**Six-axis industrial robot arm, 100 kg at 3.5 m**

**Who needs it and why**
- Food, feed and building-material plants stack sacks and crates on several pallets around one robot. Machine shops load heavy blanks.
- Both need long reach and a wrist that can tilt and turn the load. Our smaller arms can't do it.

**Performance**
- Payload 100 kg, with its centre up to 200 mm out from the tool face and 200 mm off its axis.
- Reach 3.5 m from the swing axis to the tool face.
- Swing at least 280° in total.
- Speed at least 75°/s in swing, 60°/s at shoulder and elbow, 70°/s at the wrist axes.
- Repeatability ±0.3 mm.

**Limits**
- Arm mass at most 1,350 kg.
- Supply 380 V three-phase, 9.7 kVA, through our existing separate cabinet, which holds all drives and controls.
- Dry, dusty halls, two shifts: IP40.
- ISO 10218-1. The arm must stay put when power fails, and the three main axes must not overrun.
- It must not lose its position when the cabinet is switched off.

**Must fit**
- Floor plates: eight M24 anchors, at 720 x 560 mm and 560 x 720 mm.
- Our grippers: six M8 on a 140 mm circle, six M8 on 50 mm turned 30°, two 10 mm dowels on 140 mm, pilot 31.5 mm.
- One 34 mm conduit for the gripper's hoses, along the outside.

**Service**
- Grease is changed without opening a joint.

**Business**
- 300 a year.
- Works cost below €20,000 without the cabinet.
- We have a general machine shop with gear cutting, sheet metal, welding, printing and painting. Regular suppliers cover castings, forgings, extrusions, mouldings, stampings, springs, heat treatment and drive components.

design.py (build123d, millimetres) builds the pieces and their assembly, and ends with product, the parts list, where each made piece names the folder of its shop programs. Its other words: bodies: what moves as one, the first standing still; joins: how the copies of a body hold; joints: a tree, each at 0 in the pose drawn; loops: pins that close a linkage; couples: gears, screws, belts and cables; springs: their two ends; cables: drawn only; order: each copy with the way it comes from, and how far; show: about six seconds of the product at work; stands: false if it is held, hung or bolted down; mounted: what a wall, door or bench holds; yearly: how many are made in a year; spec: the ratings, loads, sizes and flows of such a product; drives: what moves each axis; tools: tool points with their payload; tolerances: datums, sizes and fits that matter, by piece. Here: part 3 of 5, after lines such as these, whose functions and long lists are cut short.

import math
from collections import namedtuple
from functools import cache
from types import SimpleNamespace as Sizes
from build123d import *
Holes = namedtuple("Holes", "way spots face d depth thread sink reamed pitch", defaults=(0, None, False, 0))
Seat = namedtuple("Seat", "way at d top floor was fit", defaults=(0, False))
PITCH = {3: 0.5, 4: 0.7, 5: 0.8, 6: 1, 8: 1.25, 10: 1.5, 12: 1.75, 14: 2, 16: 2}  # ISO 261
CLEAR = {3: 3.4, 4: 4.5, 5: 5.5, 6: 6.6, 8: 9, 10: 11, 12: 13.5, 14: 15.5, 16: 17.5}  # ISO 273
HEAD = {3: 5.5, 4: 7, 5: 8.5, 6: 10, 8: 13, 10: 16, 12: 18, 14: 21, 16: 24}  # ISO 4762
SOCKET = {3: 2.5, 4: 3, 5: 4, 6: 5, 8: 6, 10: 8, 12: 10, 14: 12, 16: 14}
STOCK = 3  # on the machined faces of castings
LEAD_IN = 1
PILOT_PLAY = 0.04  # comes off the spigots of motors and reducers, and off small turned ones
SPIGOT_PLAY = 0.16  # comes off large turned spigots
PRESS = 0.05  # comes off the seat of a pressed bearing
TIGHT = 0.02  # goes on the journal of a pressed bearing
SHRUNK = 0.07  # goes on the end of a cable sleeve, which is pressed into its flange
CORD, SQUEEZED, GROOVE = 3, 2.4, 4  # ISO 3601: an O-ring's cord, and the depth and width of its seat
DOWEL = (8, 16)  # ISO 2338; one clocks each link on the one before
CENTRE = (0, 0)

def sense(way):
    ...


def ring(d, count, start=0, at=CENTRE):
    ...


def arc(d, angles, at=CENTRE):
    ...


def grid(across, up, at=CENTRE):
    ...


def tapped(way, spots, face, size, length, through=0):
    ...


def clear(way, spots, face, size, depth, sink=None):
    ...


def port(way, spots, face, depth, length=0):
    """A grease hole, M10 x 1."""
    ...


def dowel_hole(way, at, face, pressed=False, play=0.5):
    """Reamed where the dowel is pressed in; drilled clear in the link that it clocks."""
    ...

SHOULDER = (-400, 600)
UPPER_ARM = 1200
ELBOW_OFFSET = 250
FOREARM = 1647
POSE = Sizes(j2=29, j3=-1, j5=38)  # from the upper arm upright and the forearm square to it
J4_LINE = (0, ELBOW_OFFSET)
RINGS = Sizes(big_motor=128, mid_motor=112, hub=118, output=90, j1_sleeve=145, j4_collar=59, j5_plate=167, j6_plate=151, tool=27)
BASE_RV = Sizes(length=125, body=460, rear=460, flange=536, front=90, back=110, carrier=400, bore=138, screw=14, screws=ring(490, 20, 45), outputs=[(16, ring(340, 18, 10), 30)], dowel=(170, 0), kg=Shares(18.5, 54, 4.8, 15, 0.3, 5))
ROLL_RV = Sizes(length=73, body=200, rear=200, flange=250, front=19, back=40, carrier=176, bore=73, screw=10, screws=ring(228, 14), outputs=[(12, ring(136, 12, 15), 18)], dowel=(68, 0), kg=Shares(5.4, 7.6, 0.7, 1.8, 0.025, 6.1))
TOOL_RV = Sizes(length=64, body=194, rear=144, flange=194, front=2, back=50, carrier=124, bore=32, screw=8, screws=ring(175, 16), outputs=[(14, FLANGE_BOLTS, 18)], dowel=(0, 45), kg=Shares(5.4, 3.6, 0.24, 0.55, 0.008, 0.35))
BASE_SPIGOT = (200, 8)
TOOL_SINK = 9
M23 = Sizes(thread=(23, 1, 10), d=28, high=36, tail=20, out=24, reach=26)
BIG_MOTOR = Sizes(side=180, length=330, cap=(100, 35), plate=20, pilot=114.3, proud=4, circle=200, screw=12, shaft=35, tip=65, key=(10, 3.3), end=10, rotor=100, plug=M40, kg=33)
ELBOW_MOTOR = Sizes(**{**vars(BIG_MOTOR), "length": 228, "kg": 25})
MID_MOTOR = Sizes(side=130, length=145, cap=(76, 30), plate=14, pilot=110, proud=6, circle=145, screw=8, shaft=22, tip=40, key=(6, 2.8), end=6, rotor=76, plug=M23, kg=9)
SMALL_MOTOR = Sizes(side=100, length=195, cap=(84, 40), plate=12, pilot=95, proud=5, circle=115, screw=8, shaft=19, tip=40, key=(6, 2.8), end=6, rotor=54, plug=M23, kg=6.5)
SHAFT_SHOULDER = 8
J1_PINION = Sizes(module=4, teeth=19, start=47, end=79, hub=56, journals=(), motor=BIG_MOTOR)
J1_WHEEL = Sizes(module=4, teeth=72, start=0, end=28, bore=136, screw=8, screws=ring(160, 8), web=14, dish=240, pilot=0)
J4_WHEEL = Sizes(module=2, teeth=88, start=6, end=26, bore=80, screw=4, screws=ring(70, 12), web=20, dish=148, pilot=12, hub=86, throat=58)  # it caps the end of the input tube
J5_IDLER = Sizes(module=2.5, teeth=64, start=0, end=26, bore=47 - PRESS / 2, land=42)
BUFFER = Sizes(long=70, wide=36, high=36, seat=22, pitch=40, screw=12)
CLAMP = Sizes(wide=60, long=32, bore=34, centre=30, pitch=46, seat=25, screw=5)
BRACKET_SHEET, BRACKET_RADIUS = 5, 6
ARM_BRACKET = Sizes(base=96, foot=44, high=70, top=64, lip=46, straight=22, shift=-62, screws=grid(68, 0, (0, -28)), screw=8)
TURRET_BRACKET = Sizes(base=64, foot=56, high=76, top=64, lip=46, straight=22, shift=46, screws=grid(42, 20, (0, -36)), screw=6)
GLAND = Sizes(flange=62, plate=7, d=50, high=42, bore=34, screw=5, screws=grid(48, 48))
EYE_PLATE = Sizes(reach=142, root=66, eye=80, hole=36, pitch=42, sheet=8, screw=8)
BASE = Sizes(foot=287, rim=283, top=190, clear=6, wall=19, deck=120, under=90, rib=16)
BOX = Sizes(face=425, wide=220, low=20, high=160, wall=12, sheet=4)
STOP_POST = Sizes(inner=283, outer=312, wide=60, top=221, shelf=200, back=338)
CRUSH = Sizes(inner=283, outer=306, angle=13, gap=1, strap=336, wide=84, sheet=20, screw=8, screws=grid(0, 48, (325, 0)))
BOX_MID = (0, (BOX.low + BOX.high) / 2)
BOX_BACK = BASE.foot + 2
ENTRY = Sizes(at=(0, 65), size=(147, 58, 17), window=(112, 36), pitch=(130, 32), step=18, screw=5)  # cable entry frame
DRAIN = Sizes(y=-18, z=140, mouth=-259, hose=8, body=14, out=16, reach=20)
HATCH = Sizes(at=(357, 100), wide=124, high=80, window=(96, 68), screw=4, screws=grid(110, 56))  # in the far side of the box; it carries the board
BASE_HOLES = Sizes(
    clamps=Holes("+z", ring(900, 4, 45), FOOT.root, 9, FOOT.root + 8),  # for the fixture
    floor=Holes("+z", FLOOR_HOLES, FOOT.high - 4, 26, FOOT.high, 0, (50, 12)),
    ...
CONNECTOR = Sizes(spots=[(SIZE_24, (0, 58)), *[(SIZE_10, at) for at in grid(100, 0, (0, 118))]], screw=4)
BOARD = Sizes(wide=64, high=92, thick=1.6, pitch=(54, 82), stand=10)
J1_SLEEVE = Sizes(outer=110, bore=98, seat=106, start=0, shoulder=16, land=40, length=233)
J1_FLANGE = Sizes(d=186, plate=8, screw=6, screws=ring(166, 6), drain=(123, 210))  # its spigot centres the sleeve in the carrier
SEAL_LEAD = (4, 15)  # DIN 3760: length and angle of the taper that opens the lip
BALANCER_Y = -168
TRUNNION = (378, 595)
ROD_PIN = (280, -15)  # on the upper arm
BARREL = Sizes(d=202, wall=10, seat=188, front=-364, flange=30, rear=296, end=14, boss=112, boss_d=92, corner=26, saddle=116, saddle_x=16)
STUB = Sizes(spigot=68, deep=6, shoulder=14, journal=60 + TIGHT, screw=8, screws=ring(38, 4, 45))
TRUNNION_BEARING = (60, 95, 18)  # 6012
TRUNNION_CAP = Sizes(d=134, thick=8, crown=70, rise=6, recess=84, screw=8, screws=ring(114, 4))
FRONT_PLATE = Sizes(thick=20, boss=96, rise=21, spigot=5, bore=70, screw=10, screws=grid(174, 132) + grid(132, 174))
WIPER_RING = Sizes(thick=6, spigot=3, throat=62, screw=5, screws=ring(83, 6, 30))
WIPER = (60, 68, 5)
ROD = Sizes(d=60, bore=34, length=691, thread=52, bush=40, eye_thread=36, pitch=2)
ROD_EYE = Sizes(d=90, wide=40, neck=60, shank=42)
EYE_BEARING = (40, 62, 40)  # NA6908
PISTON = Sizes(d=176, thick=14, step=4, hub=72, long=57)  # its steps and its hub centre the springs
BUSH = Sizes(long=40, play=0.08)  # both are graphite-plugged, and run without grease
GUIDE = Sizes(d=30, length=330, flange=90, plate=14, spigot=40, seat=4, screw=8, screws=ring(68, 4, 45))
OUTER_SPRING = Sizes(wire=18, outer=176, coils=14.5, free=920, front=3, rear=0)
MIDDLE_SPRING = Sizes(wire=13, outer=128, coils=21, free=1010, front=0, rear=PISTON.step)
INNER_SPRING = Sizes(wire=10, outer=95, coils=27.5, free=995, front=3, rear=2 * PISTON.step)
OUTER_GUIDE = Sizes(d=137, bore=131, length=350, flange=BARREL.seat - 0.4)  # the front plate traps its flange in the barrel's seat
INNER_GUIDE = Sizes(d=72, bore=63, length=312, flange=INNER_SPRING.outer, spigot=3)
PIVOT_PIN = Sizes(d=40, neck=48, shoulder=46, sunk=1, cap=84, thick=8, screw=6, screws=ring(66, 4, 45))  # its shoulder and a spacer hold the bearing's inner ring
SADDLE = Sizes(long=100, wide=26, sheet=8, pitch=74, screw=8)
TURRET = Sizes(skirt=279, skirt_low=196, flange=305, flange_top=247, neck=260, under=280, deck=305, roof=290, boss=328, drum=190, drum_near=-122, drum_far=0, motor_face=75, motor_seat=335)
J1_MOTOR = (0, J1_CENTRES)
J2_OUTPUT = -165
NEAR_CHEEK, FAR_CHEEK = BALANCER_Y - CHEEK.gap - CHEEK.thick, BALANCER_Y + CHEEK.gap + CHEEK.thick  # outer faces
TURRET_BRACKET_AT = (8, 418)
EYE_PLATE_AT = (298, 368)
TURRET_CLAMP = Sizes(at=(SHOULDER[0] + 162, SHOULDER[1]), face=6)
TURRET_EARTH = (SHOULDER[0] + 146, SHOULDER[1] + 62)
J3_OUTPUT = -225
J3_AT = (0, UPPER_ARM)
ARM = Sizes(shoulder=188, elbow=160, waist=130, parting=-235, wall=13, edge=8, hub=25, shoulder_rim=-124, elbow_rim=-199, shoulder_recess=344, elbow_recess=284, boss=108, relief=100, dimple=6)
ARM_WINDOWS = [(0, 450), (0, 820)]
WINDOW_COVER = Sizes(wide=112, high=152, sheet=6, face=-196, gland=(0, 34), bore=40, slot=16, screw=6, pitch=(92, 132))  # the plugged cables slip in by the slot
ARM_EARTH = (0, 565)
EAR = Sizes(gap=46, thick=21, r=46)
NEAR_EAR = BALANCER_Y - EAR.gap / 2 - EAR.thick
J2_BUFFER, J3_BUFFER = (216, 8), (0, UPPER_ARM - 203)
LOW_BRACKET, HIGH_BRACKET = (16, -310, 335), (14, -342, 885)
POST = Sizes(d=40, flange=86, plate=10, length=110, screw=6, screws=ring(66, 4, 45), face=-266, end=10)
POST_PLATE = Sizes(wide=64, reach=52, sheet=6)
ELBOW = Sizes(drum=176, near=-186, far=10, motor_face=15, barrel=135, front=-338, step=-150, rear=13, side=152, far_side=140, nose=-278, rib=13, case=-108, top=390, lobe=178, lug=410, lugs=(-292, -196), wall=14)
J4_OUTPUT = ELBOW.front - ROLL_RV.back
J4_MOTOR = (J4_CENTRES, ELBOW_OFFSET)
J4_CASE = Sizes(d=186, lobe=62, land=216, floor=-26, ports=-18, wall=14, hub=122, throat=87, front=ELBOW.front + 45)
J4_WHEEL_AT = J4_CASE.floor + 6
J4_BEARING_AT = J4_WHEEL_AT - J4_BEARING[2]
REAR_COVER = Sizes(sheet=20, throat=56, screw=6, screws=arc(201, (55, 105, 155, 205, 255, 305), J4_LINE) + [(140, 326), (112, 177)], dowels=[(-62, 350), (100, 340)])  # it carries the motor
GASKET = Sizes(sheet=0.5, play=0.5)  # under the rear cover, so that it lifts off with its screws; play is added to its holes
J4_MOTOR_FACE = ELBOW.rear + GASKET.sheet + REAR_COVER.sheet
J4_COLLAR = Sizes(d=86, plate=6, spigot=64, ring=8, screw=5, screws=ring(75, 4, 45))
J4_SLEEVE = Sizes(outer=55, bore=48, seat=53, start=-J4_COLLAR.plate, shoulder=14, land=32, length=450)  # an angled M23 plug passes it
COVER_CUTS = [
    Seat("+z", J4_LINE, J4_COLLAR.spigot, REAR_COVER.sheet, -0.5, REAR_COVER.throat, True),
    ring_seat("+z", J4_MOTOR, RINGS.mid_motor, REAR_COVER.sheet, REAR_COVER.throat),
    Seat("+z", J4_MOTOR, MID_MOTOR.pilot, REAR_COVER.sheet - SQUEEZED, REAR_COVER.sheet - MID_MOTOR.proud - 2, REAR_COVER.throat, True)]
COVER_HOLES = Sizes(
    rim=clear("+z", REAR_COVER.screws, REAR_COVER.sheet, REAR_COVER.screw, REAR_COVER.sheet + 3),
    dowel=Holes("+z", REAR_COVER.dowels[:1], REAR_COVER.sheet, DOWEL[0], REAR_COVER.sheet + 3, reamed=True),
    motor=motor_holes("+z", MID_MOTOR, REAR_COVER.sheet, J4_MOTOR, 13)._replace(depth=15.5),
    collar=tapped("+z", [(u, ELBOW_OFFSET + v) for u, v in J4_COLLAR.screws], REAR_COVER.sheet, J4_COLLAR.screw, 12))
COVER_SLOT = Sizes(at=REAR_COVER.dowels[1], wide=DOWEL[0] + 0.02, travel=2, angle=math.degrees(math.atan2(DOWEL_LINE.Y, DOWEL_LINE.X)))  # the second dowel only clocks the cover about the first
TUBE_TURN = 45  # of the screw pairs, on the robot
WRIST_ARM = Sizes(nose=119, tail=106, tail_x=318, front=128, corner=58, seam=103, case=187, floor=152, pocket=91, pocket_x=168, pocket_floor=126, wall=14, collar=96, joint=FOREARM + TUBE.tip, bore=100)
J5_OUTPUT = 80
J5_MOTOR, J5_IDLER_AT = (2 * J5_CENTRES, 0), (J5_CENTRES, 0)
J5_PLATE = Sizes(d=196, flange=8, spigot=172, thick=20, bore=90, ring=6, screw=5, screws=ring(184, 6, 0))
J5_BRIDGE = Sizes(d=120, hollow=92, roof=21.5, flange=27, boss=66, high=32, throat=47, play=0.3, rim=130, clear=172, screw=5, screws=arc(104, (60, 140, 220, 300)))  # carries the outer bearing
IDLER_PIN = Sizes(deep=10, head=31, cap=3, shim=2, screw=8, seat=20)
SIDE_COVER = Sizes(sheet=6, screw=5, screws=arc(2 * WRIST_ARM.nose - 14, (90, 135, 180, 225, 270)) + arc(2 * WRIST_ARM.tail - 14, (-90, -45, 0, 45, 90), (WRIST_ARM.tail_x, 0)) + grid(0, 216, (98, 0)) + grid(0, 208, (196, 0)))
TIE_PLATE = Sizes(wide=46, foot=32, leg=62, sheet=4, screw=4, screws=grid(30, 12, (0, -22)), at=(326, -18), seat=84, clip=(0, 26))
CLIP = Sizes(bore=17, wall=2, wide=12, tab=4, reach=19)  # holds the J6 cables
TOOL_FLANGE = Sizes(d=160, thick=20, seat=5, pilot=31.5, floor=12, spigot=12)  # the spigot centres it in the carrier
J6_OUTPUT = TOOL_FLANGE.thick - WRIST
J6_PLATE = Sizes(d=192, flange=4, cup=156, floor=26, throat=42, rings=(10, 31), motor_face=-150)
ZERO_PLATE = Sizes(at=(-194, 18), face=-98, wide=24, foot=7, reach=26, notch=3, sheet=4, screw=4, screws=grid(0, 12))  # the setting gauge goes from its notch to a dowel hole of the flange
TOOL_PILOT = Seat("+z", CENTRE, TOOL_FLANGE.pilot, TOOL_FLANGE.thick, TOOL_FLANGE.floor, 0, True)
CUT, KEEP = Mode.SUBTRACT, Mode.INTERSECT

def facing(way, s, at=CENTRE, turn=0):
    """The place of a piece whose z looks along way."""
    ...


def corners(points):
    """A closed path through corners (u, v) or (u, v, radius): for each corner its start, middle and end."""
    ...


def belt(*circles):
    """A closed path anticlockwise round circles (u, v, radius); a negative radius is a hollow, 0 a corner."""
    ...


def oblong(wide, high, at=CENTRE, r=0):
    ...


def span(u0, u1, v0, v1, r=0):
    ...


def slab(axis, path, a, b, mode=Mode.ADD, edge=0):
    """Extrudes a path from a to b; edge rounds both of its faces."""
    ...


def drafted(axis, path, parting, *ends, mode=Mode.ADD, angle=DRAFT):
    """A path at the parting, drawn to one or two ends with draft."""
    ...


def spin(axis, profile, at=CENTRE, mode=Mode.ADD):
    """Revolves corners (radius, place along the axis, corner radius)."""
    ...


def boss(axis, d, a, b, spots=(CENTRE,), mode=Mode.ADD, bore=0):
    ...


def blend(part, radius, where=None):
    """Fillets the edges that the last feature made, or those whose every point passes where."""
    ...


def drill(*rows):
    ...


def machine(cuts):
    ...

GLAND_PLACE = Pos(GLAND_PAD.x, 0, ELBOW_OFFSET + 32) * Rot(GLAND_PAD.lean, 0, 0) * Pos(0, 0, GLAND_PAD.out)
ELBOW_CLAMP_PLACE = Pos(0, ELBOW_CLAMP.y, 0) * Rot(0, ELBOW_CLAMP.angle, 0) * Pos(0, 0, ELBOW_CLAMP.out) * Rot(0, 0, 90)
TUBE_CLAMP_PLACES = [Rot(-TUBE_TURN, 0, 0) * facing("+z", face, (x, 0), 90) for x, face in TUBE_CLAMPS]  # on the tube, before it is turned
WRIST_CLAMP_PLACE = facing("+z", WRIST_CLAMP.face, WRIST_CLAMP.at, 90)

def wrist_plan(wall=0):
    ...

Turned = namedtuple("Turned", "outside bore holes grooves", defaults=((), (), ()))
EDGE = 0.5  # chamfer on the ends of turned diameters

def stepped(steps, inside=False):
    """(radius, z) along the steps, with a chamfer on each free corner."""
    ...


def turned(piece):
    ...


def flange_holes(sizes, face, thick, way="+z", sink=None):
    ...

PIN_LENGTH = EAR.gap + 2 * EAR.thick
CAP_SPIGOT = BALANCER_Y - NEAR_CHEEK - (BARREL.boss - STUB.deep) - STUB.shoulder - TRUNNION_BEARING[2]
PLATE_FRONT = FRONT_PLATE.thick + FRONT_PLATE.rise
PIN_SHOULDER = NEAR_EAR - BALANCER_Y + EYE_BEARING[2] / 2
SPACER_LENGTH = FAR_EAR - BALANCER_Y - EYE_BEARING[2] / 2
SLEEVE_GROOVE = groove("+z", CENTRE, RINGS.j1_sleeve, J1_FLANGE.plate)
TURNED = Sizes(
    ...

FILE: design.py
    cap=Turned([(TRUNNION_BEARING[1] - 0.2, 0.3 - CAP_SPIGOT, 0), (TRUNNION_CAP.d, 0, TRUNNION_CAP.thick), (TRUNNION_CAP.crown, TRUNNION_CAP.thick, TRUNNION_CAP.thick + TRUNNION_CAP.rise)], (), [flange_holes(TRUNNION_CAP, TRUNNION_CAP.thick, TRUNNION_CAP.thick)]),
    pin=Turned([(PIVOT_PIN.d - 0.02, -PIN_LENGTH, PIN_SHOULDER), (PIVOT_PIN.shoulder, PIN_SHOULDER, -EAR.thick), (PIVOT_PIN.neck - 0.02, -EAR.thick, 0), (PIVOT_PIN.cap, 0, PIVOT_PIN.thick)], (), [flange_holes(PIVOT_PIN, PIVOT_PIN.thick, PIVOT_PIN.thick)]),
    pin_spacer=Turned([(PIVOT_PIN.shoulder + 1, 0, SPACER_LENGTH - 0.2)], [(PIVOT_PIN.d + 0.3, 0, SPACER_LENGTH - 0.2)]),
    post=Turned([(POST.flange, 0, POST.plate), (POST.d, POST.plate, POST.length)], (), [flange_holes(POST, POST.plate, POST.plate), tapped("+z", grid(22, 0), POST.length, 6, 14)]),
    guide=Turned([(GUIDE.d, -GUIDE.length, GUIDE.seat)], (), [tapped("+z", [CENTRE], GUIDE.seat, 12, 24)]),
    guide_cap=Turned([(GUIDE.spigot - PILOT_PLAY, -BARREL.end, 0), (GUIDE.flange, 0, GUIDE.plate)], [(GUIDE.d + 0.03, -BARREL.end, GUIDE.seat), (14, GUIDE.seat, GUIDE.plate)], [flange_holes(GUIDE, GUIDE.plate, GUIDE.plate)]),
    piston=Turned([(PISTON.d, 0, PISTON.thick), *[(coil.outer - 2 * coil.wire - 2, PISTON.thick + coil.rear, PISTON.thick + coil.rear + PISTON.step) for coil in (OUTER_SPRING, MIDDLE_SPRING)], (PISTON.hub, PISTON.thick + INNER_SPRING.rear, PISTON.long)], [(ROD.thread, 0, PISTON.long)]),
    rod=Turned([(ROD.thread, 0, PISTON.long - 5), (ROD.thread - 3, PISTON.long - 5, PISTON.long), (ROD.d - BUSH.play, PISTON.long, ROD.length)], [(ROD.bush, 0, BUSH.long), (ROD.bore, BUSH.long, ROD.length - 46), (ROD.eye_thread, ROD.length - 46, ROD.length)]),
    wiper_ring=Turned([(FRONT_PLATE.bore - 0.1, 0.3 - WIPER_RING.spigot, 0), (FRONT_PLATE.boss, 0, WIPER_RING.thick)], [(WIPER_RING.throat, 0.3 - WIPER_RING.spigot, WIPER_RING.thick - WIPER[2]), (WIPER[1], WIPER_RING.thick - WIPER[2], WIPER_RING.thick)],
                      [flange_holes(WIPER_RING, WIPER_RING.thick, WIPER_RING.thick - 2)]))
BRIDGE_CLEARANCE = Seat("+z", J5_IDLER_AT, J5_BRIDGE.clear, J5_BRIDGE.high, -0.5)


def sleeve_line(s):
    """From the pressed end, along the body and the seal's land, to the taper."""
    seat, land, body, (long, angle) = (s.seat + SHRUNK) / 2, (s.outer - TIGHT) / 2, s.outer / 2 - 0.2, SEAL_LEAD
    return [(seat - EDGE, s.start), (seat, s.start + EDGE), (seat, s.shoulder), (body, s.shoulder), (body, s.length - s.land - 2), (land, s.length - s.land), (land, s.length - long), (land - long * math.tan(math.radians(angle)), s.length)]


def guide_line(g, coil):
    """The flange lies under the spring, and the free end tapers, so that no coil catches on it."""
    spigot = [(FRONT_PLATE.bore - 0.2, 0.3 - g.spigot, 0)] if hasattr(g, "spigot") else []
    return stepped([*spigot, (g.flange, 0, coil.front), (g.d, coil.front, g.length)])[:-2] + [(g.d / 2, g.length - 12), (g.d / 2 - 1.2, g.length)]


def bore_line(line, bore):
    return stepped([(bore, line[0][1], line[-1][1])], True)


def tube_piece(line, bore):
    with BuildPart() as tube:
        spin("z", line + bore_line(line, bore)[::-1])
    return tube.part


def make_j1_sleeve():
    return tube_piece(sleeve_line(J1_SLEEVE), J1_SLEEVE.bore)


def make_j4_sleeve():
    return tube_piece(sleeve_line(J4_SLEEVE), J4_SLEEVE.bore)


def make_outer_spring_guide():
    return tube_piece(guide_line(OUTER_GUIDE, OUTER_SPRING), OUTER_GUIDE.bore)


def make_inner_spring_guide():
    return tube_piece(guide_line(INNER_GUIDE, INNER_SPRING), INNER_GUIDE.bore)


def make_j1_sleeve_flange():
    with BuildPart() as flange:
        add(turned(TURNED.j1_flange))
        machine([SLEEVE_GROOVE])
    return flange.part


def make_j5_bearing_bridge():
    with BuildPart() as bridge:
        add(turned(TURNED.bridge))
        machine([BRIDGE_CLEARANCE])
    return bridge.part


def make_j4_sleeve_collar():
    return turned(TURNED.j4_collar)


def make_j4_ring():
    return turned(TURNED.j4_ring)


def make_j5_motor_plate():
    return turned(TURNED.j5_plate)


def make_j6_motor_plate():
    return turned(TURNED.j6_plate)


def make_tool_flange():
    with BuildPart() as flange:
        add(turned(TURNED.tool_flange))
        machine([TOOL_PILOT])
    return flange.part


def make_idler_pin():
    return turned(TURNED.idler_pin)


def make_trunnion():
    return turned(TURNED.stub)


def make_trunnion_cap():
    with BuildPart() as cap:
        add(turned(TURNED.cap))
        boss("z", TRUNNION_CAP.recess, -CAP_SPIGOT, 0, mode=CUT)
    return cap.part


def make_rod_pin():
    return turned(TURNED.pin)


def make_clamp_post():
    return turned(TURNED.post)


def make_guide_bar():
    return turned(TURNED.guide)


def make_guide_cap():
    return turned(TURNED.guide_cap)


def make_piston():
    return turned(TURNED.piston)


def make_piston_rod():
    return turned(TURNED.rod)


def make_pin_spacer():
    return turned(TURNED.pin_spacer)


def make_wiper_ring():
    return turned(TURNED.wiper_ring)


EYE_REACH = 85  # from the pin to the end of the rod
EYE_FLAT = EYE_REACH - 6
EYE_SEAT = Seat("+y", CENTRE, EYE_BEARING[1] - PRESS, ROD_EYE.wide / 2, -ROD_EYE.wide / 2 - 1, 0, True)
EYE_PORT = port("-x", [CENTRE], 0.5 - ROD_EYE.d / 2, (ROD_EYE.d - EYE_BEARING[1]) / 2 + 1)  # feeds the groove of the bearing
EYE_SHANK = Turned([(ROD.eye_thread, -EYE_REACH - ROD_EYE.shank, -EYE_REACH - 5), (ROD.eye_thread - 3, -EYE_REACH - 5, -EYE_REACH), (ROD_EYE.neck, -EYE_REACH, -math.sqrt(ROD_EYE.d ** 2 - ROD_EYE.neck ** 2) / 2)])


def make_rod_eye():
    with BuildPart() as eye:
        line = stepped(EYE_SHANK.outside)[:-2]
        spin("z", [(0, line[0][1]), *line, (ROD_EYE.neck / 2, 0), (0, 0)])
        Sphere(ROD_EYE.d / 2)
        for side in (-1, 1):
            slab("y", span(-60, 60, -EYE_FLAT, 60), side * ROD_EYE.wide / 2, side * 60, CUT)
        machine([EYE_SEAT])
        drill(EYE_PORT)
    return eye.part


PLATE_HOLES = flange_holes(FRONT_PLATE, FRONT_PLATE.thick - 6, FRONT_PLATE.thick - 6, sink=(18, 6))
WIPER_HOLES = tapped("+z", WIPER_RING.screws, PLATE_FRONT, WIPER_RING.screw, 12)
PLATE_SPIGOT = (BARREL.seat - SPIGOT_PLAY) / 2
PLATE_BACK = [(PLATE_SPIGOT - LEAD_IN, -FRONT_PLATE.spigot), (PLATE_SPIGOT, LEAD_IN - FRONT_PLATE.spigot), (PLATE_SPIGOT, 0), (140, 0)]
PLATE_BORE = Seat("-z", CENTRE, FRONT_PLATE.bore, -FRONT_PLATE.spigot, PLATE_FRONT + STOCK + 1, FRONT_PLATE.bore - 2 * STOCK, True)
PLATE_FACE = Seat("+z", CENTRE, FRONT_PLATE.boss + 8, PLATE_FRONT + STOCK, PLATE_FRONT, FRONT_PLATE.bore)


@cache
def front_plate_outside():
    p = FRONT_PLATE
    with BuildPart() as plate:
        drafted("z", oblong(BARREL.d + 2, BARREL.d + 2, CENTRE, BARREL.corner), -STOCK, p.thick)
        fillet(plate.faces().sort_by(Axis.Z)[-1].edges(), 3)
        spin("z", [(0, p.thick - 1), (p.boss / 2 + 0.5, p.thick - 1), (p.boss / 2, PLATE_FRONT + STOCK), (0, PLATE_FRONT + STOCK)])
        blend(plate, 4)
        spin("z", [(0, -STOCK), (BARREL.seat / 2 + STOCK, -STOCK), (BARREL.seat / 2 + STOCK - 0.5, -p.spigot - STOCK), (0, -p.spigot - STOCK)])
    return plate.part


def front_plate_room():
    return sleeve(0, FRONT_PLATE.bore - 2 * STOCK, -FRONT_PLATE.spigot - STOCK, PLATE_FRONT + STOCK)


def make_front_plate():
    p = FRONT_PLATE
    with BuildPart() as plate:
        add(front_plate_outside())
        spin("z", [(0, -p.spigot), *PLATE_BACK, (140, -20), (0, -20)], mode=CUT)
        machine([PLATE_BORE, PLATE_FACE])
        drill(PLATE_HOLES, WIPER_HOLES)
    return plate.part


def fitted(sizes):
    return SPRING_LENGTH - sizes.front - sizes.rear


def spring(sizes):
    with BuildPart() as coil:
        boss("z", sizes.outer, 0, fitted(sizes), bore=sizes.outer - 2 * sizes.wire)
    return coil.part


def make_outer_spring():
    return spring(OUTER_SPRING)


def make_middle_spring():
    return spring(MIDDLE_SPRING)


def make_inner_spring():
    return spring(INNER_SPRING)


# ---- Laser-cut pieces: outline, thickness, cut holes as (diameter, spots), windows, and drilled holes
Flat = namedtuple("Flat", "outline sheet rounds windows holes", defaults=((), ()))
CONNECTOR_SCREWS = [p for size, at in CONNECTOR.spots for p in grid(*size.pitch[::-1], at)]
BOARD_SCREWS = grid(*BOARD.pitch[::-1])
POST_CLAMP = grid(CLAMP.pitch, 0, (0, POST_PLATE.reach))
GLAND_SCREWS = [(u + WINDOW_COVER.gland[0], v + WINDOW_COVER.gland[1]) for u, v in GLAND.screws]


def sheet_threads(spots, size, sheet):
    return tapped("+z", spots, sheet, size, 0, sheet + 3)


def keyhole_cover(c=WINDOW_COVER):
    outline, (u, v) = oblong(c.wide, c.high, CENTRE, 10), c.gland
    throat = v + math.sqrt(c.bore ** 2 - c.slot ** 2) / 2
    right, left = ([(complex(u + side * c.slot / 2, c.high / 2),) * 3] for side in (1, -1))
    return outline[:3] + right + [(complex(u + c.slot / 2, throat), complex(u, v - c.bore / 2), complex(u - c.slot / 2, throat))] + left + outline[3:]


def crush_outline(c=CRUSH):
    """Two arms that lie against the post, and the strap behind it."""
    flank, back = STOP_POST.wide / 2 + c.gap, STOP_POST.outer + c.gap
    half = [(c.strap, c.wide / 2, 6), (math.sqrt(c.outer ** 2 - (c.wide / 2) ** 2), c.wide / 2), *arc(2 * c.outer, [c.angle]), *arc(2 * c.inner, [c.angle]), (math.sqrt(c.inner ** 2 - flank ** 2), flank), (back, flank)]
    return corners(half + [(u, -v, *r) for u, v, *r in half[::-1]])


def zero_outline(p=ZERO_PLATE):
    return corners([(p.foot, -p.wide / 2, 3), (p.foot, p.wide / 2, 3), (-p.reach, p.wide / 2, 3), (-p.reach, p.notch), (p.notch - p.reach, 0), (-p.reach, -p.notch), (-p.reach, -p.wide / 2, 3)])


COVER_OUTLINE = belt((*J4_LINE, J4_CASE.land / 2 - 1), (166, 194, 10), (166, 316, 10), (62, 366, 20), (-50, 374, 12), (-94, 332, 12))
FLATS = Sizes(
    crush=Flat(crush_outline(), CRUSH.sheet, (), (), [Holes("+z", CRUSH.screws, CRUSH.sheet, CLEAR[CRUSH.screw] + 1, CRUSH.sheet + 3)]),
    zero_plate=Flat(zero_outline(), ZERO_PLATE.sheet, [(CLEAR[ZERO_PLATE.screw], ZERO_PLATE.screws)]),
    side_cover=Flat(wrist_plan(), SIDE_COVER.sheet, [(CLEAR[SIDE_COVER.screw] + 0.5, SIDE_COVER.screws)]),
    rear_cover=Flat(COVER_OUTLINE, REAR_COVER.sheet, [(REAR_COVER.throat, [J4_LINE, J4_MOTOR])], (), list(vars(COVER_HOLES).values())),
    rear_gasket=Flat(COVER_OUTLINE, GASKET.sheet, [(REAR_COVER.screw + GASKET.play, REAR_COVER.screws), (DOWEL[0] + GASKET.play, REAR_COVER.dowels)], [belt((*J4_LINE, J4_CASE.d / 2), (*J4_MOTOR, J4_CASE.lobe / 2))]),
    box_plate=Flat(oblong(BOX.wide, BOX.high - BOX.low, BOX_MID, 10), BOX.sheet, [(CLEAR[6], BASE_HOLES.box.spots)], [oblong(*size.window[::-1], at, 3) for size, at in CONNECTOR.spots], [sheet_threads(CONNECTOR_SCREWS, CONNECTOR.screw, BOX.sheet)]),
    hatch=Flat(oblong(HATCH.wide, HATCH.high, CENTRE, 6), BOX.sheet, [(CLEAR[HATCH.screw] + 0.3, HATCH.screws)], (), [sheet_threads(BOARD_SCREWS, 3, BOX.sheet)]),
    window_cover=Flat(keyhole_cover(), WINDOW_COVER.sheet, [(CLEAR[WINDOW_COVER.screw] + 0.4, grid(*WINDOW_COVER.pitch))], (), [sheet_threads(GLAND_SCREWS, GLAND.screw, WINDOW_COVER.sheet)]),
    eye_plate=Flat(belt((-12, 5 - EYE_PLATE.root / 2, 5), (84, -EYE_PLATE.root / 2 - 40, -40), (EYE_PLATE.reach, 0, EYE_PLATE.eye / 2), (84, EYE_PLATE.root / 2 + 40, -40), (-12, EYE_PLATE.root / 2 - 5, 5)), EYE_PLATE.sheet, [(EYE_PLATE.hole, [(EYE_PLATE.reach, 0)]), (CLEAR[EYE_PLATE.screw], grid(0, EYE_PLATE.pitch))]),
    saddle=Flat(oblong(SADDLE.wide, SADDLE.long, CENTRE, 8), SADDLE.sheet, [(CLEAR[SADDLE.screw], grid(0, SADDLE.pitch))]),
    post_plate=Flat(span(-POST_PLATE.wide / 2, POST_PLATE.wide / 2, -22, POST_PLATE.reach + 20, 8), POST_PLATE.sheet, [(CLEAR[6], grid(22, 0))], (), [sheet_threads(POST_CLAMP, CLAMP.screw, POST_PLATE.sheet)]))


def flat(piece):
    with BuildPart() as plate:
        slab("z", piece.outline, 0, piece.sheet)
        for d, spots in piece.rounds:
            boss("z", d, 0, piece.sheet, spots, CUT)
        for window in piece.windows:
            slab("z", window, 0, piece.sheet, CUT)
        if piece.holes:
            drill(*piece.holes)
    return plate.part


def make_j1_crush_buffer():
    return flat(FLATS.crush)


def make_zero_plate():
    return flat(FLATS.zero_plate)


def make_side_cover():
    return flat(FLATS.side_cover)


def make_rear_cover():
    with BuildPart() as cover:
        add(flat(FLATS.rear_cover))
        machine(COVER_CUTS)
        with BuildSketch(), Locations(COVER_SLOT.at):
            SlotCenterToCenter(COVER_SLOT.travel, COVER_SLOT.wide, COVER_SLOT.angle)
        extrude(amount=REAR_COVER.sheet, mode=CUT)
    return cover.part


def make_rear_cover_gasket():
    return flat(FLATS.rear_gasket)


def make_battery_hatch():
    return flat(FLATS.hatch)


def make_window_cover():
    return flat(FLATS.window_cover)


def make_connector_plate():
    return flat(FLATS.box_plate)


def make_eye_plate():
    return flat(FLATS.eye_plate)


def make_saddle_strap():
    return flat(FLATS.saddle)


def make_post_plate():
    return flat(FLATS.post_plate)


def clamp_seat(sizes, hand=1):
    return hand * sizes.shift, sizes.lip - 20


def clamp_holes(sizes, hand=1):
    return tapped("+z", grid(CLAMP.pitch, 0, clamp_seat(sizes, hand)), sizes.high, CLAMP.screw, 0, BRACKET_SHEET + 3)


def bracket(sizes, hand=1):
    """A foot toward -y, a web up z, and a lip toward +y that carries the clamp."""
    t, r, h, x = BRACKET_SHEET, BRACKET_RADIUS, sizes.high, hand * sizes.shift
    with BuildPart() as strap:
        slab("x", corners([(-sizes.foot, 0), (t, 0, r + t), (t, h - t, r), (sizes.lip, h - t), (sizes.lip, h), (0, h, r + t), (0, t, r), (-sizes.foot, t)]), -150, 150)
        left = [(-sizes.base / 2, -1), (-sizes.base / 2, sizes.straight), (x - sizes.top / 2, h - sizes.straight), (x - sizes.top / 2, h + 1)]
        slab("y", corners(left + [(u + wide, v) for (u, v), wide in zip(left[::-1], (sizes.top, sizes.top, sizes.base, sizes.base))]), -100, 100, KEEP)
        boss("z", CLEAR[sizes.screw], 0, t, sizes.screws, CUT)
        drill(clamp_holes(sizes, hand))
    return strap.part


def make_low_bracket():
    return bracket(ARM_BRACKET)


def make_high_bracket():
    with BuildPart() as strap:
        add(bracket(ARM_BRACKET))
        mirror(about=Plane.YZ, mode=Mode.REPLACE)
    return strap.part


def make_turret_bracket():
    return bracket(TURRET_BRACKET)


CLIP_HOLE = tapped("-y", [TIE_PLATE.clip], 0, TIE_PLATE.screw, 0, TIE_PLATE.sheet + 3)


def make_tie_plate():
    p, t = TIE_PLATE, TIE_PLATE.sheet
    with BuildPart() as plate:
        slab("x", corners([(-p.foot - 4, 0), (t, 0, 2 * t), (t, p.leg), (0, p.leg), (0, t, t), (-p.foot - 4, t)]), -p.wide / 2, p.wide / 2)
        boss("z", CLEAR[p.screw], 0, t, p.screws, CUT)
        drill(CLIP_HOLE)
    return plate.part


BOARD_CORNER, BOARD_PLUG = 3, 20
CELL_PLUS = (-16, 26)
CELL_PEGS = [(CELL_PLUS[0] + u, CELL_PLUS[1] - v) for u, v in ((5.995, 2.75), (-5.995, 49.23))]  # Keystone 2460


def make_battery_board():
    """Keeps the six encoders counting while the cabinet is off."""
    with BuildPart() as board:
        slab("z", oblong(BOARD.wide, BOARD.high, CENTRE, BOARD_CORNER), 0, BOARD.thick)
        boss("z", 3.2, 0, BOARD.thick, grid(*BOARD.pitch), CUT)
        boss("z", 2.64, 0, BOARD.thick, CELL_PEGS, CUT)
    return board.part

# ---- Bought parts
def sleeve(bore, outer, a, b):
    with BuildPart() as part:
        boss("z", outer, a, b, bore=bore)
    return part.part


def bearing(size):
    """Inner and outer ring."""
    bore, outer, wide = size
    middle = bore + 0.32 * (outer - bore)
    return sleeve(bore, middle, 0, wide), sleeve(middle + 0.1, outer, 0, wide)


def o_ring(bore, cord=CORD, z=0):
    """ISO 3601, drawn free: its seat squeezes it by a fifth."""
    with BuildPart() as seal:
        with Locations((0, 0, z)):
            Torus((bore + cord) / 2, cord / 2)
    return seal.part


@cache
def cap_screw(d, length):
    """ISO 4762."""
    with BuildPart() as screw:
        spin("z", [(0, -length), (d / 2 - 0.6, -length), (d / 2, 0.6 - length), (d / 2, 0), (HEAD[d] / 2, 0), (HEAD[d] / 2, 0.9 * d), (HEAD[d] / 2 - 0.1 * d, d), (0, d)])
        slab("z", corners(ring(SOCKET[d] / math.cos(math.pi / 6), 6)), 0.45 * d, d, CUT)
    return screw.part


def dowel_pin():
    """ISO 2338."""
    r, length, chamfer = DOWEL[0] / 2, DOWEL[1], 0.8
    with BuildPart() as pin:
        spin("z", [(0, 0), (r - chamfer, 0), (r, chamfer), (r, length - chamfer), (r - chamfer, length), (0, length)])
    return pin.part


def grease_plug():
    """DIN 906 M10 x 1; its taper is left out."""
    with BuildPart() as plug:
        spin("z", [(0, -8), (4.4, -8), (5, -7.4), (5, 0), (0, 0)])
        slab("z", corners(ring(5 / math.cos(math.pi / 6), 6)), -4, 0, CUT)
    return plug.part


def hose_elbow():
    with BuildPart() as fitting:
        boss("z", 10, -8, 0)
        boss("z", DRAIN.body, 0, DRAIN.out + DRAIN.body / 2)
        boss("x", DRAIN.body - 2, 0, DRAIN.reach, [(0, DRAIN.out)])
        boss("z", 6, -8, DRAIN.out + 3.5, mode=CUT)
        boss("x", 5.5, 0, DRAIN.reach, [(0, DRAIN.out)], CUT)
    return fitting.part


def edge_bush(bore, deep=8):
    """Lines the mouth of a cable's bore, which lies below z = 0."""
    r = bore / 2
    with BuildPart() as bush:
        spin("z", [(r - 3, -deep), (r + 0.2, -deep), (r + 0.2, 0), (r + 3, 0), (r + 3, 3), (r - 3, 3, 2.5)])
    return bush.part


CABLE_D = {"power": (14, 14, 14, 9, 9, 9), "encoder": (7,) * 6}
ENTRY_WAYS = {kind: [(side * ENTRY.step * (2.5 - k % 3), ENTRY.step * (k // 3 - 0.5)) for k in range(6)] for kind, side in zip(CABLE_D, (-1, 1))}


def entry_frame():
    """Its split grommets grip each cable."""
    with BuildPart() as frame:
        slab("z", oblong(*ENTRY.size[:2], CENTRE, 4), 0, ENTRY.size[2])
        boss("z", CLEAR[ENTRY.screw], 0, ENTRY.size[2], grid(*ENTRY.pitch), CUT)
        for kind, sizes in CABLE_D.items():
            for d, at in zip(sizes, ENTRY_WAYS[kind]):
                boss("z", d, 0, ENTRY.size[2], [at], CUT)
    return frame.part


LUG = Sizes(d=12, thick=2, reach=20, barrel=6)


def earth_lug():
    """Its wire leaves along +x."""
    with BuildPart() as lug:
        boss("z", LUG.d, 0, LUG.thick)
        slab("z", span(0, LUG.reach / 2 + 1, -2, 2), 0, LUG.thick)
        boss("x", LUG.barrel, LUG.reach / 2, LUG.reach, [(0, LUG.barrel / 2 + 0.5)])
        boss("z", 6.4, 0, LUG.thick, mode=CUT)
    return lug.part


def cable_clip():
    """DIN 3016; the cables run along x."""
    c, r = CLIP, CLIP.bore / 2 + CLIP.wall
    with BuildPart() as clip:
        slab("z", span(-c.wide / 2, c.wide / 2, -c.wide / 2, c.reach), 0, c.tab)
        boss("x", 2 * r, -c.wide / 2, c.wide / 2, [(c.reach, r + 0.2)])
        boss("x", c.bore, -c.wide, c.wide, [(c.reach, r + 0.2)], CUT)
        boss("z", CLEAR[TIE_PLATE.screw], 0, c.tab, mode=CUT)
    return clip.part


def grease_nipple():
    with BuildPart() as nipple:
        spin("z", [(0, -10), (5, -10), (5, 0), (4, 0), (4, 34), (3, 37), (4, 41, 1), (0, 42)])
        slab("z", corners(ring(18, 6)), 0, 30)
    return nipple.part


def spacer():
    with BuildPart() as post:
        slab("z", corners(ring(6.3, 6)), 0, BOARD.stand)
        boss("z", 3, -BOX.sheet, 0)
        boss("z", 3, 3, BOARD.stand, mode=CUT)
    return post.part


def buffer():
    b = BUFFER
    with BuildPart() as block:
        slab("z", oblong(b.long, b.wide, CENTRE, 4), 0, b.high)
        drill(clear("+z", grid(b.pitch, 0), b.seat, b.screw, b.seat, (HEAD[b.screw] + 2, b.high - b.seat)))
    return block.part


def clamp():
    """Its two halves close round the cables; they are one solid."""
    c = CLAMP
    with BuildPart() as body:
        slab("y", corners([(-c.wide / 2, 0), (c.wide / 2, 0), (c.wide / 2, 2 * c.centre - 2, 26), (-c.wide / 2, 2 * c.centre - 2, 26)]), -c.long / 2, c.long / 2, edge=1.5)
        boss("y", c.bore, -c.long, c.long, [(0, c.centre)], CUT)
        drill(clear("+z", grid(c.pitch, 0), c.seat, c.screw, c.seat, (9.5, c.centre + 10)))
    return body.part


def gland(spigot=0):
    """With a spigot it lines the hole of a window cover. The halves of a split one are one solid."""
    g = GLAND
    with BuildPart() as fitting:
        slab("z", oblong(g.flange, g.flange, CENTRE, 6), 0, g.plate)
        spin("z", [(g.bore / 2, g.plate), (g.d / 2 - 3, g.plate), (g.d / 2 - 3, 16), (g.d / 2, 16), (g.d / 2, g.high, 2), (g.bore / 2, g.high)])
        if spigot:
            boss("z", WINDOW_COVER.bore - 0.4, -spigot, 0)
        boss("z", g.bore, -spigot, g.plate, mode=CUT)
        boss("z", CLEAR[g.screw], 0, g.plate, g.screws, CUT)
    return fitting.part


def connector(c):
    with BuildPart() as housing:
        slab("z", oblong(c.wide, c.high, CENTRE, 4), 0, 5)
        slab("z", oblong(c.wide - 4, c.high - 28, CENTRE, 4), 5, c.deep)
        add(connector_lever(c), mode=CUT)
        slab("z", oblong(c.window[0] - 2, c.window[1] - 2, CENTRE, 3), -14, 0)
        slab("z", oblong(c.wide - 12, c.high - 36, CENTRE, 2), c.deep - 18, c.deep, CUT)
        boss("z", CLEAR[CONNECTOR.screw], 0, 5, grid(*c.pitch), CUT)
    return housing.part


def connector_lever(c):
    with BuildPart() as lever:
        slab("z", oblong(c.wide + 2, c.high - 22, CENTRE, 6), c.deep - 16, c.deep - 4)
        slab("z", oblong(c.wide - 7, c.high - 31, CENTRE, 3), 0, c.deep, CUT)
    return lever.part


def plug(p):
    """Its cable leaves along +x."""
    d, _, long = p.thread
    with BuildPart() as shell:
        spin("z", [(d / 2, 0), (p.d / 2, 0), (p.d / 2, p.high, 1.5), (0, p.high), (0, long + 1), (d / 2, long + 1)])
        boss("x", p.tail, 0, p.reach, [(0, p.out)])
    return shell.part


def sockets(m):
    """The sizes of the power and the encoder plug, and where they sit on the motor's +x side."""
    return [(m.plug, Pos(m.side / 2, 0, m.plug.d + 34 - m.length) * Rot(0, 90, 0)), (M23, Pos(m.side / 2, 0, 20 - m.length) * Rot(0, 90, 0))]


def motor(m):
    """Frame, stator, rotor, its two bearings, brake and encoder."""
    half, notch = m.side / 2, m.circle / 2 / math.sqrt(2) - HEAD[m.screw] / 2 - 1.5
    inner, journal, back = m.side * 0.84, m.shaft + 5, -m.length
    pack = (back + 0.36 * m.length, -m.plate - 16)
    race = journal + 26
    with BuildPart() as frame:
        slab("z", oblong(m.side, m.side, CENTRE, 0.12 * m.side), -m.plate, 0)
        side = [(half, -notch, 3), (half, notch, 3), (notch, notch, 6)]
        slab("z", corners([((complex(u, v) * 1j ** k).real, (complex(u, v) * 1j ** k).imag, r) for k in range(4) for u, v, r in side]), back, -m.plate)
        boss("z", m.pilot - PILOT_PLAY, 0, m.proud)
        spin("z", [(0, back), (m.cap[0] / 2, back), (m.cap[0] / 2, back - m.cap[1], 5), (0, back - m.cap[1])])
        for size, place in sockets(m):
            with Locations(place):
                Cylinder(size.thread[0] / 2, size.thread[2], align=(Align.CENTER, Align.CENTER, Align.MIN))
        spin("z", [(0, m.proud), (journal / 2 + 0.5, m.proud), (journal / 2 + 0.5, -4), (race / 2, -4), (race / 2, -18), (inner / 2, -18), (inner / 2, back + 20), (race / 2, back + 20), (race / 2, back + 6), (m.cap[0] / 2 - 4, back + 6), (m.cap[0] / 2 - 4, back - m.cap[1] + 4), (0, back - m.cap[1] + 4)], mode=CUT)
        boss("z", CLEAR[m.screw], -m.plate, 0, ring(m.circle, 4, 45), CUT)
    with BuildPart() as rotor:
        boss("z", journal, back - 14, SHAFT_SHOULDER)
        boss("z", m.rotor, *pack)
        keyed_end(m, 0)
    with BuildPart() as encoder:
        spin("z", [(journal / 2 + 0.5, back), (m.cap[0] / 2 - 4, back), (m.cap[0] / 2 - 4, back - 22), (0, back - 22), (0, back - 15), (journal / 2 + 0.5, back - 15)])
    return Sizes(frame=frame.part, rotor=rotor.part, stator=sleeve(m.rotor + 1.2, inner, *pack), brake=sleeve(journal + 1, inner, back + 21, pack[0] - 6), encoder=encoder.part, bearing=sleeve(journal + 0.1, race, 0, 14), seats=(-18, back + 6))


def keyed_end(m, face):
    """A shaft end with its DIN 6885 key and tapped centre, for a mounting face at z = face."""
    wide, deep = m.key
    boss("z", m.shaft - 0.02, face + SHAFT_SHOULDER, face + m.tip)
    slab("z", span(0, m.shaft / 2 + deep - 0.3, 0.01 - wide / 2, wide / 2 - 0.01), face + SHAFT_SHOULDER + 3, face + m.tip - 2)
    drill(end_hole(m, face))


def end_hole(m, face=0):
    return tapped("+z", [CENTRE], face + m.tip, m.end, 2.2 * m.end + 2)


def reducer_holes(rv):
    return [tapped("+z", spots, 0, size, length) for size, spots, length in rv.outputs]


def reducer(rv):
    """Case, carrier, two main bearings, the cycloid discs, lip seal and O-ring."""
    L, wall = rv.length, min(rv.body, rv.rear) / 2 - 8
    race = wall - 0.07 * rv.rear
    deep = max(length + 3.3 * PITCH[size] + 0.3 * size for size, _, length in rv.outputs) + 1
    seats, wide = (-deep - 0.13 * L, -L + 2), 0.13 * L
    waist, nose = rv.bore / 2 + 8, min(rv.front, 7)
    with BuildPart() as case:
        groove = -rv.back - 5
        spin("z", [(wall, -nose), *([((rv.body - PILOT_PLAY) / 2, -nose), ((rv.body - PILOT_PLAY) / 2, -rv.front)] if rv.front > nose else []), (rv.flange / 2, -rv.front, 1), (rv.flange / 2, -rv.back), ((rv.rear - PILOT_PLAY) / 2, -rv.back), ((rv.rear - PILOT_PLAY) / 2, groove), (rv.rear / 2 - 2.4, groove), (rv.rear / 2 - 2.4, groove - 4), ((rv.rear - PILOT_PLAY) / 2, groove - 4), ((rv.rear - PILOT_PLAY) / 2, 1 - L), (rv.rear / 2 - 1, -L), (wall, -L)])
        sunk = TOOL_SINK * (rv is TOOL_RV)
        drill(clear("+z", rv.screws, -rv.front - sunk, rv.screw, rv.back - rv.front - sunk, (14, sunk) if sunk else None))
    with BuildPart() as carrier:
        r = (rv.carrier - PILOT_PLAY) / 2
        spin("z", [(rv.bore / 2, 0), (r - 0.5, 0), (r, -0.5), (r, -deep), (race, -deep), (race, seats[0]), (waist, seats[0]), (waist, seats[1] + wide), (race, seats[1] + wide), (race, -L), (rv.bore / 2, -L)])
        if rv is BASE_RV:
            boss("z", BASE_SPIGOT[0] - PILOT_PLAY, 0, BASE_SPIGOT[1], bore=rv.bore)
            drill(SLEEVE_HOLES)
        drill(*reducer_holes(rv), dowel_hole("+z", rv.dowel, 0, pressed=True))
    lobe = (seats[0] - seats[1] - wide - 1.5) / 2
    return Sizes(case=case.part, carrier=carrier.part, bearing=sleeve(2 * race, 2 * wall - 0.1, 0, wide), seats=seats, disc=sleeve(2 * waist, 2 * wall - 1, 0, lobe), discs=(seats[0] - 0.5 - lobe, seats[1] + wide + 0.5),
                 seal=sleeve(rv.carrier + 0.1, 2 * wall, -nose - 8, -nose), o_ring=o_ring(rv.rear - 4.8, 3, groove - 2))


SLEEVE_HOLES = tapped("+z", J1_FLANGE.screws, BASE_SPIGOT[1], J1_FLANGE.screw, 14)
DRAW_WEB = 20


def socket_input(rv, m, face):
    """The input gear of a reducer whose motor sits on the axis with its mounting face at z = face."""
    with BuildPart() as gear:
        boss("z", rv.bore - 0.2, face + SHAFT_SHOULDER, -0.4 * rv.length)
        boss("z", m.shaft, face, face + m.tip + 1, mode=CUT)
        slab("z", span(0, m.shaft / 2 + m.key[1], -m.key[0] / 2, m.key[0] / 2), face, face + m.tip + 1, CUT)
        boss("z", CLEAR[m.end], face, 0, mode=CUT)
        boss("z", HEAD[m.end] + 2, face + m.tip + 1 + DRAW_WEB, 0, mode=CUT)
    return gear.part


def centre_gear(rv, wheel, bore, length, race, shoulder):
    """The hollow input of a reducer. z = 0 is the seat of the wheel, and the reducer lies below."""
    with BuildPart() as gear:
        boss("z", rv.bore - 0.2, -length, -12, bore=bore)
        boss("z", 2 * wheel.screws[0][0] + 2.5 * wheel.screw, -12, 0, bore=bore)
        boss("z", wheel.bore - PILOT_PLAY, 0, shoulder, bore=bore)
        boss("z", race[0], shoulder, shoulder + race[2] - 1, bore=bore)
        drill(centre_holes(wheel))
    return gear.part


def centre_holes(wheel):
    return tapped("+z", wheel.screws, 0, wheel.screw, 0, 12)


TUBE_END_HOLES = tapped("+z", J4_WHEEL.screws, J4_WHEEL.pilot, J4_WHEEL.screw, 11)


def input_tube(length):
    """The hollow input of the J4 reducer, hardened and ground for its seals. z = 0 is the hub face of the wheel, and the reducer lies below."""
    w, inner, outer = J4_WHEEL, (ROLL_RV.bore - 0.2) / 2, J4_WHEEL.bore / 2
    step = J4_CASE.front - J4_WHEEL_AT - 4
    with BuildPart() as tube:
        spin("z", [(w.throat / 2, -length), (inner, -length), (inner, step - 6), (outer, step), (outer, 0), (outer - TIGHT, 0), (outer - TIGHT, w.pilot - 1), (outer - 0.5, w.pilot), (w.throat / 2, w.pilot)])
        drill(TUBE_END_HOLES)
    return tube.part


def stub_input(rv, m, length):
    """The input gear of the J5 reducer, with a shaft end like its motor's."""
    with BuildPart() as gear:
        boss("z", rv.bore - 0.2, -length, SHAFT_SHOULDER)
        keyed_end(m, 0)
    return gear.part


GROUND = Location()
ARM_PLACE = Pos(SHOULDER[0], 0, SHOULDER[1]) * Rot(0, POSE.j2, 0)
ELBOW_PLACE = ARM_PLACE * Pos(0, 0, UPPER_ARM) * Rot(0, POSE.j3, 0)
TUBE_PLACE = ELBOW_PLACE * Pos(0, 0, ELBOW_OFFSET)
WRIST_PLACE = TUBE_PLACE * Pos(-FOREARM, 0, 0)
HEAD_PLACE = WRIST_PLACE * Rot(0, POSE.j5, 0)
PIN_AT = (ARM_PLACE * Pos(ROD_PIN[0], BALANCER_Y, ROD_PIN[1])).position
PIN_REACH = math.hypot(TRUNNION[0] - PIN_AT.X, TRUNNION[1] - PIN_AT.Z)
BARREL_PLACE = Pos(TRUNNION[0], BALANCER_Y, TRUNNION[1]) * Rot(0, -math.degrees(math.atan2(TRUNNION[1] - PIN_AT.Z, TRUNNION[0] - PIN_AT.X)), 0)
ROD_END = EYE_REACH + ROD.length - PIN_REACH
SPRING_SEAT = BARREL.front + FRONT_PLATE.spigot
SPRING_LENGTH = ROD_END - PISTON.thick - SPRING_SEAT

J1_RV = facing("-z", BASE.deck)
J2_CASE, J2_CARRIER = facing("-y", J2_OUTPUT, SHOULDER), ARM_PLACE * facing("-y", J2_OUTPUT)
J3_CASE, J3_CARRIER = ELBOW_PLACE * facing("-y", J3_OUTPUT), ARM_PLACE * facing("-y", J3_OUTPUT, J3_AT, 180)
J4_RV = TUBE_PLACE * facing("-x", J4_OUTPUT)
J5_CASE, J5_CARRIER = WRIST_PLACE * facing("-y", J5_OUTPUT), HEAD_PLACE * facing("-y", J5_OUTPUT)
J6_RV = HEAD_PLACE * facing("-x", J6_OUTPUT)
J5_MOTOR_FACE = WRIST_ARM.floor - J5_PLATE.thick
MOTORS = {  # sizes, place; the sockets are on the place's +x side
    1: (BIG_MOTOR, facing("-z", TURRET.motor_seat, J1_MOTOR, 180)),
    2: (BIG_MOTOR, facing("-y", TURRET.motor_face, SHOULDER)),
    3: (ELBOW_MOTOR, ELBOW_PLACE * facing("-y", ELBOW.motor_face, CENTRE, -90)),
    4: (MID_MOTOR, ELBOW_PLACE * facing("-x", J4_MOTOR_FACE, J4_MOTOR, 90)),
    5: (MID_MOTOR, WRIST_PLACE * facing("+y", J5_MOTOR_FACE, J5_MOTOR)),
    6: (SMALL_MOTOR, HEAD_PLACE * facing("-x", J6_PLATE.motor_face, CENTRE, 180))}
M1, M2, M3, M4, M5, M6 = (place for _, place in MOTORS.values())
J1_WHEEL_AT = TURRET.motor_seat - J1_PINION.end + 2
J1_WHEEL_PLACE = facing("+z", J1_WHEEL_AT, CENTRE, 90 + 180 / J1_WHEEL.teeth)
J1_ROTOR = M1 * Rot(0, 0, -90)
J4_WHEEL_PLACE = TUBE_PLACE * facing("+x", J4_WHEEL_AT, CENTRE, 180 / J4_WHEEL.teeth)
J4_ROTOR = M4 * Rot(0, 0, 90)
J5_INPUT = WRIST_PLACE * facing("+y", J5_MOTOR_FACE)
IDLER_PLACE = WRIST_PLACE * facing("+y", WRIST_ARM.floor + IDLER_PIN.shim, J5_IDLER_AT, 180 / J5_IDLER.teeth)
IDLER_PIN_PLACE = WRIST_PLACE * facing("+y", WRIST_ARM.floor - IDLER_PIN.deep, J5_IDLER_AT)
J6_PLATE_PLACE = HEAD_PLACE * facing("-x", J6_PLATE.motor_face)
J1_SLEEVE_PLACE = facing("+z", BASE.deck - BASE_SPIGOT[1] - J1_FLANGE.plate)
REAR_GASKET_PLACE = ELBOW_PLACE * facing("+x", ELBOW.rear)
REAR_COVER_PLACE = REAR_GASKET_PLACE * Pos(0, 0, GASKET.sheet)
J4_SLEEVE_PLACE = TUBE_PLACE * facing("-x", J4_MOTOR_FACE)
J4_BEARING_PLACE = TUBE_PLACE * facing("+x", J4_BEARING_AT)
BRIDGE_PLACE = WRIST_PLACE * facing("+y", WRIST_ARM.floor)
ZERO_PLATE_PLACE = HEAD_PLACE * facing("-y", ZERO_PLATE.face, ZERO_PLATE.at)
CRUSH_PLACE = facing("+z", STOP_POST.shelf)
SIDE_COVER_PLACE = WRIST_PLACE * facing("+y", WRIST_ARM.case)
BOX_PLACE = facing("+x", BOX.face)
HATCH_PLACE = facing("+y", BOX.wide / 2, HATCH.at)
BOARD_PLACE = facing("-y", BOX.wide / 2 - BOARD.stand, HATCH.at, 90)
ENTRY_PLACE = facing("+x", BOX_BACK, ENTRY.at)
LUGS = [facing("+x", BOX_BACK, *BASE_HOLES.earth.spots, 180), facing("+y", TURRET_CLAMP.face, TURRET_EARTH, -80), ARM_PLACE * facing("+y", WINDOW_COVER.face, ARM_EARTH)]
HOSE_ELBOWS = [facing("+x", DRAIN.mouth, (DRAIN.y, DRAIN.z), -90), J1_SLEEVE_PLACE * Rot(0, 0, J1_FLANGE.drain[1]) * facing("-z", 0, (J1_FLANGE.drain[0] / 2, 0))]
J1_ENDS, J4_ENDS = ([place * facing("-z", tube.start), place * facing("+z", tube.length)] for place, tube in ((J1_SLEEVE_PLACE, J1_SLEEVE), (J4_SLEEVE_PLACE, J4_SLEEVE)))
WINDOW_COVERS = [ARM_PLACE * facing("+y", WINDOW_COVER.face, at, turn) for at, turn in zip(ARM_WINDOWS, (0, 180))]
GLANDS = [ELBOW_PLACE * GLAND_PLACE, *[place * Pos(*WINDOW_COVER.gland, WINDOW_COVER.sheet) for place in WINDOW_COVERS]]
CONNECTORS = [BOX_PLACE * Pos(*at, BOX.sheet) * Rot(0, 0, -90) for _, at in CONNECTOR.spots]
STUBS = [BARREL_PLACE * facing(way, sense(way) * (BARREL.boss - STUB.deep)) for way in ("-y", "+y")]
CAPS = [facing("-y", NEAR_CHEEK, TRUNNION), facing("+y", FAR_CHEEK, TRUNNION)]
PLATE_PLACE = BARREL_PLACE * facing("-x", BARREL.front)
WIPER_PLACE = PLATE_PLACE * Pos(0, 0, PLATE_FRONT)
SPRING_PLACE = BARREL_PLACE * facing("+x", SPRING_SEAT)
GUIDE_PLACE = BARREL_PLACE * facing("+x", BARREL.rear + 6)
ROD_PLACE = BARREL_PLACE * facing("-x", ROD_END)
EYE_PLACE = BARREL_PLACE * facing("-x", -PIN_REACH, CENTRE, 90)
SADDLE_PLACE = BARREL_PLACE * Pos(BARREL.saddle_x, 0, BARREL.saddle)
PIN_PLACE = ARM_PLACE * facing("-y", NEAR_EAR, ROD_PIN)
POST_PLACE = ARM_PLACE * facing("-y", POST.face, J3_AT)
LOW_PLACE = ARM_PLACE * facing("-y", LOW_BRACKET[1], LOW_BRACKET[::2])
HIGH_PLACE = ARM_PLACE * facing("-y", HIGH_BRACKET[1], HIGH_BRACKET[::2], 180)
TURRET_BRACKET_PLACE = facing("-y", NEAR_CHEEK, TURRET_BRACKET_AT, -90)
EYE_PLATE_PLACE = facing("-y", NEAR_CHEEK, EYE_PLATE_AT)
TIE_PLATE_PLACE = WRIST_PLACE * facing("-z", TIE_PLATE.seat, TIE_PLATE.at, 180)
CLIP_PLACE = TIE_PLATE_PLACE * facing("-y", 0, TIE_PLATE.clip)
CLAMPS = [TURRET_BRACKET_PLACE * Pos(*clamp_seat(TURRET_BRACKET), TURRET_BRACKET.high), LOW_PLACE * Pos(*clamp_seat(ARM_BRACKET), ARM_BRACKET.high), HIGH_PLACE * Pos(*clamp_seat(ARM_BRACKET, -1), ARM_BRACKET.high), POST_PLACE * Pos(0, POST_PLATE.reach, POST.length + POST_PLATE.sheet),
          facing("+y", TURRET_CLAMP.face, TURRET_CLAMP.at, 180), ELBOW_PLACE * ELBOW_CLAMP_PLACE,
          *[TUBE_PLACE * Rot(TUBE_TURN, 0, 0) * place for place in TUBE_CLAMP_PLACES], WRIST_PLACE * WRIST_CLAMP_PLACE]  # the fifth and sixth grip the harness, the others are for the tool's conduit
BUFFERS = [ARM_PLACE * facing("+y", ARM.shoulder_rim, J2_BUFFER, 90), ARM_PLACE * facing("+y", ARM.elbow_rim, J3_BUFFER)]
PLUG_TURNS = {1: -90, 2: -90, 3: 135, 4: 90, 5: 45, 6: 50}
PLUGS = {kind: [place * sockets(m)[k][1] * Rot(0, 0, PLUG_TURNS[axis]) for axis, (m, place) in MOTORS.items()] for k, kind in enumerate(CABLE_D)}
IN_FACE = Pos(0, 0, SQUEEZED / 2)
O_RINGS = {  # bore, cord, and for each its body and place
    "Large motor O-ring": (RINGS.big_motor, CORD, [("turret", M1 * IN_FACE), ("turret", M2 * IN_FACE), ("elbow", M3 * IN_FACE)]),
    "Small motor O-ring": (RINGS.mid_motor, CORD, [("elbow", M4 * IN_FACE), ("forearm", M5 * IN_FACE)]),
    "Hub O-ring": (RINGS.hub, CORD, [("upper arm", J2_CARRIER * IN_FACE), ("upper arm", J3_CARRIER * IN_FACE)]),
    "Output O-ring": (RINGS.output, CORD, [("forearm", J4_RV * IN_FACE), ("head", J5_CARRIER * IN_FACE)]),
    "J1 sleeve O-ring": (RINGS.j1_sleeve, CORD, [("base", J1_SLEEVE_PLACE * facing("-z", J1_FLANGE.plate) * IN_FACE)]),
    "J4 collar O-ring": (RINGS.j4_collar, CORD, [("elbow", J4_SLEEVE_PLACE * Pos(0, 0, J4_COLLAR.ring))]),
    "J5 plate O-ring": (RINGS.j5_plate, CORD, [("forearm", M5 * Pos(0, 0, J5_PLATE.ring))]),
    "J6 plate O-ring": (RINGS.j6_plate, CORD, [("head", J6_PLATE_PLACE * Pos(0, 0, z)) for z in J6_PLATE.rings]),
    "Flange O-ring": (RINGS.tool, CORD, [("flange", J6_RV * Pos(0, 0, -TOOL_FLANGE.spigot / 2))])}
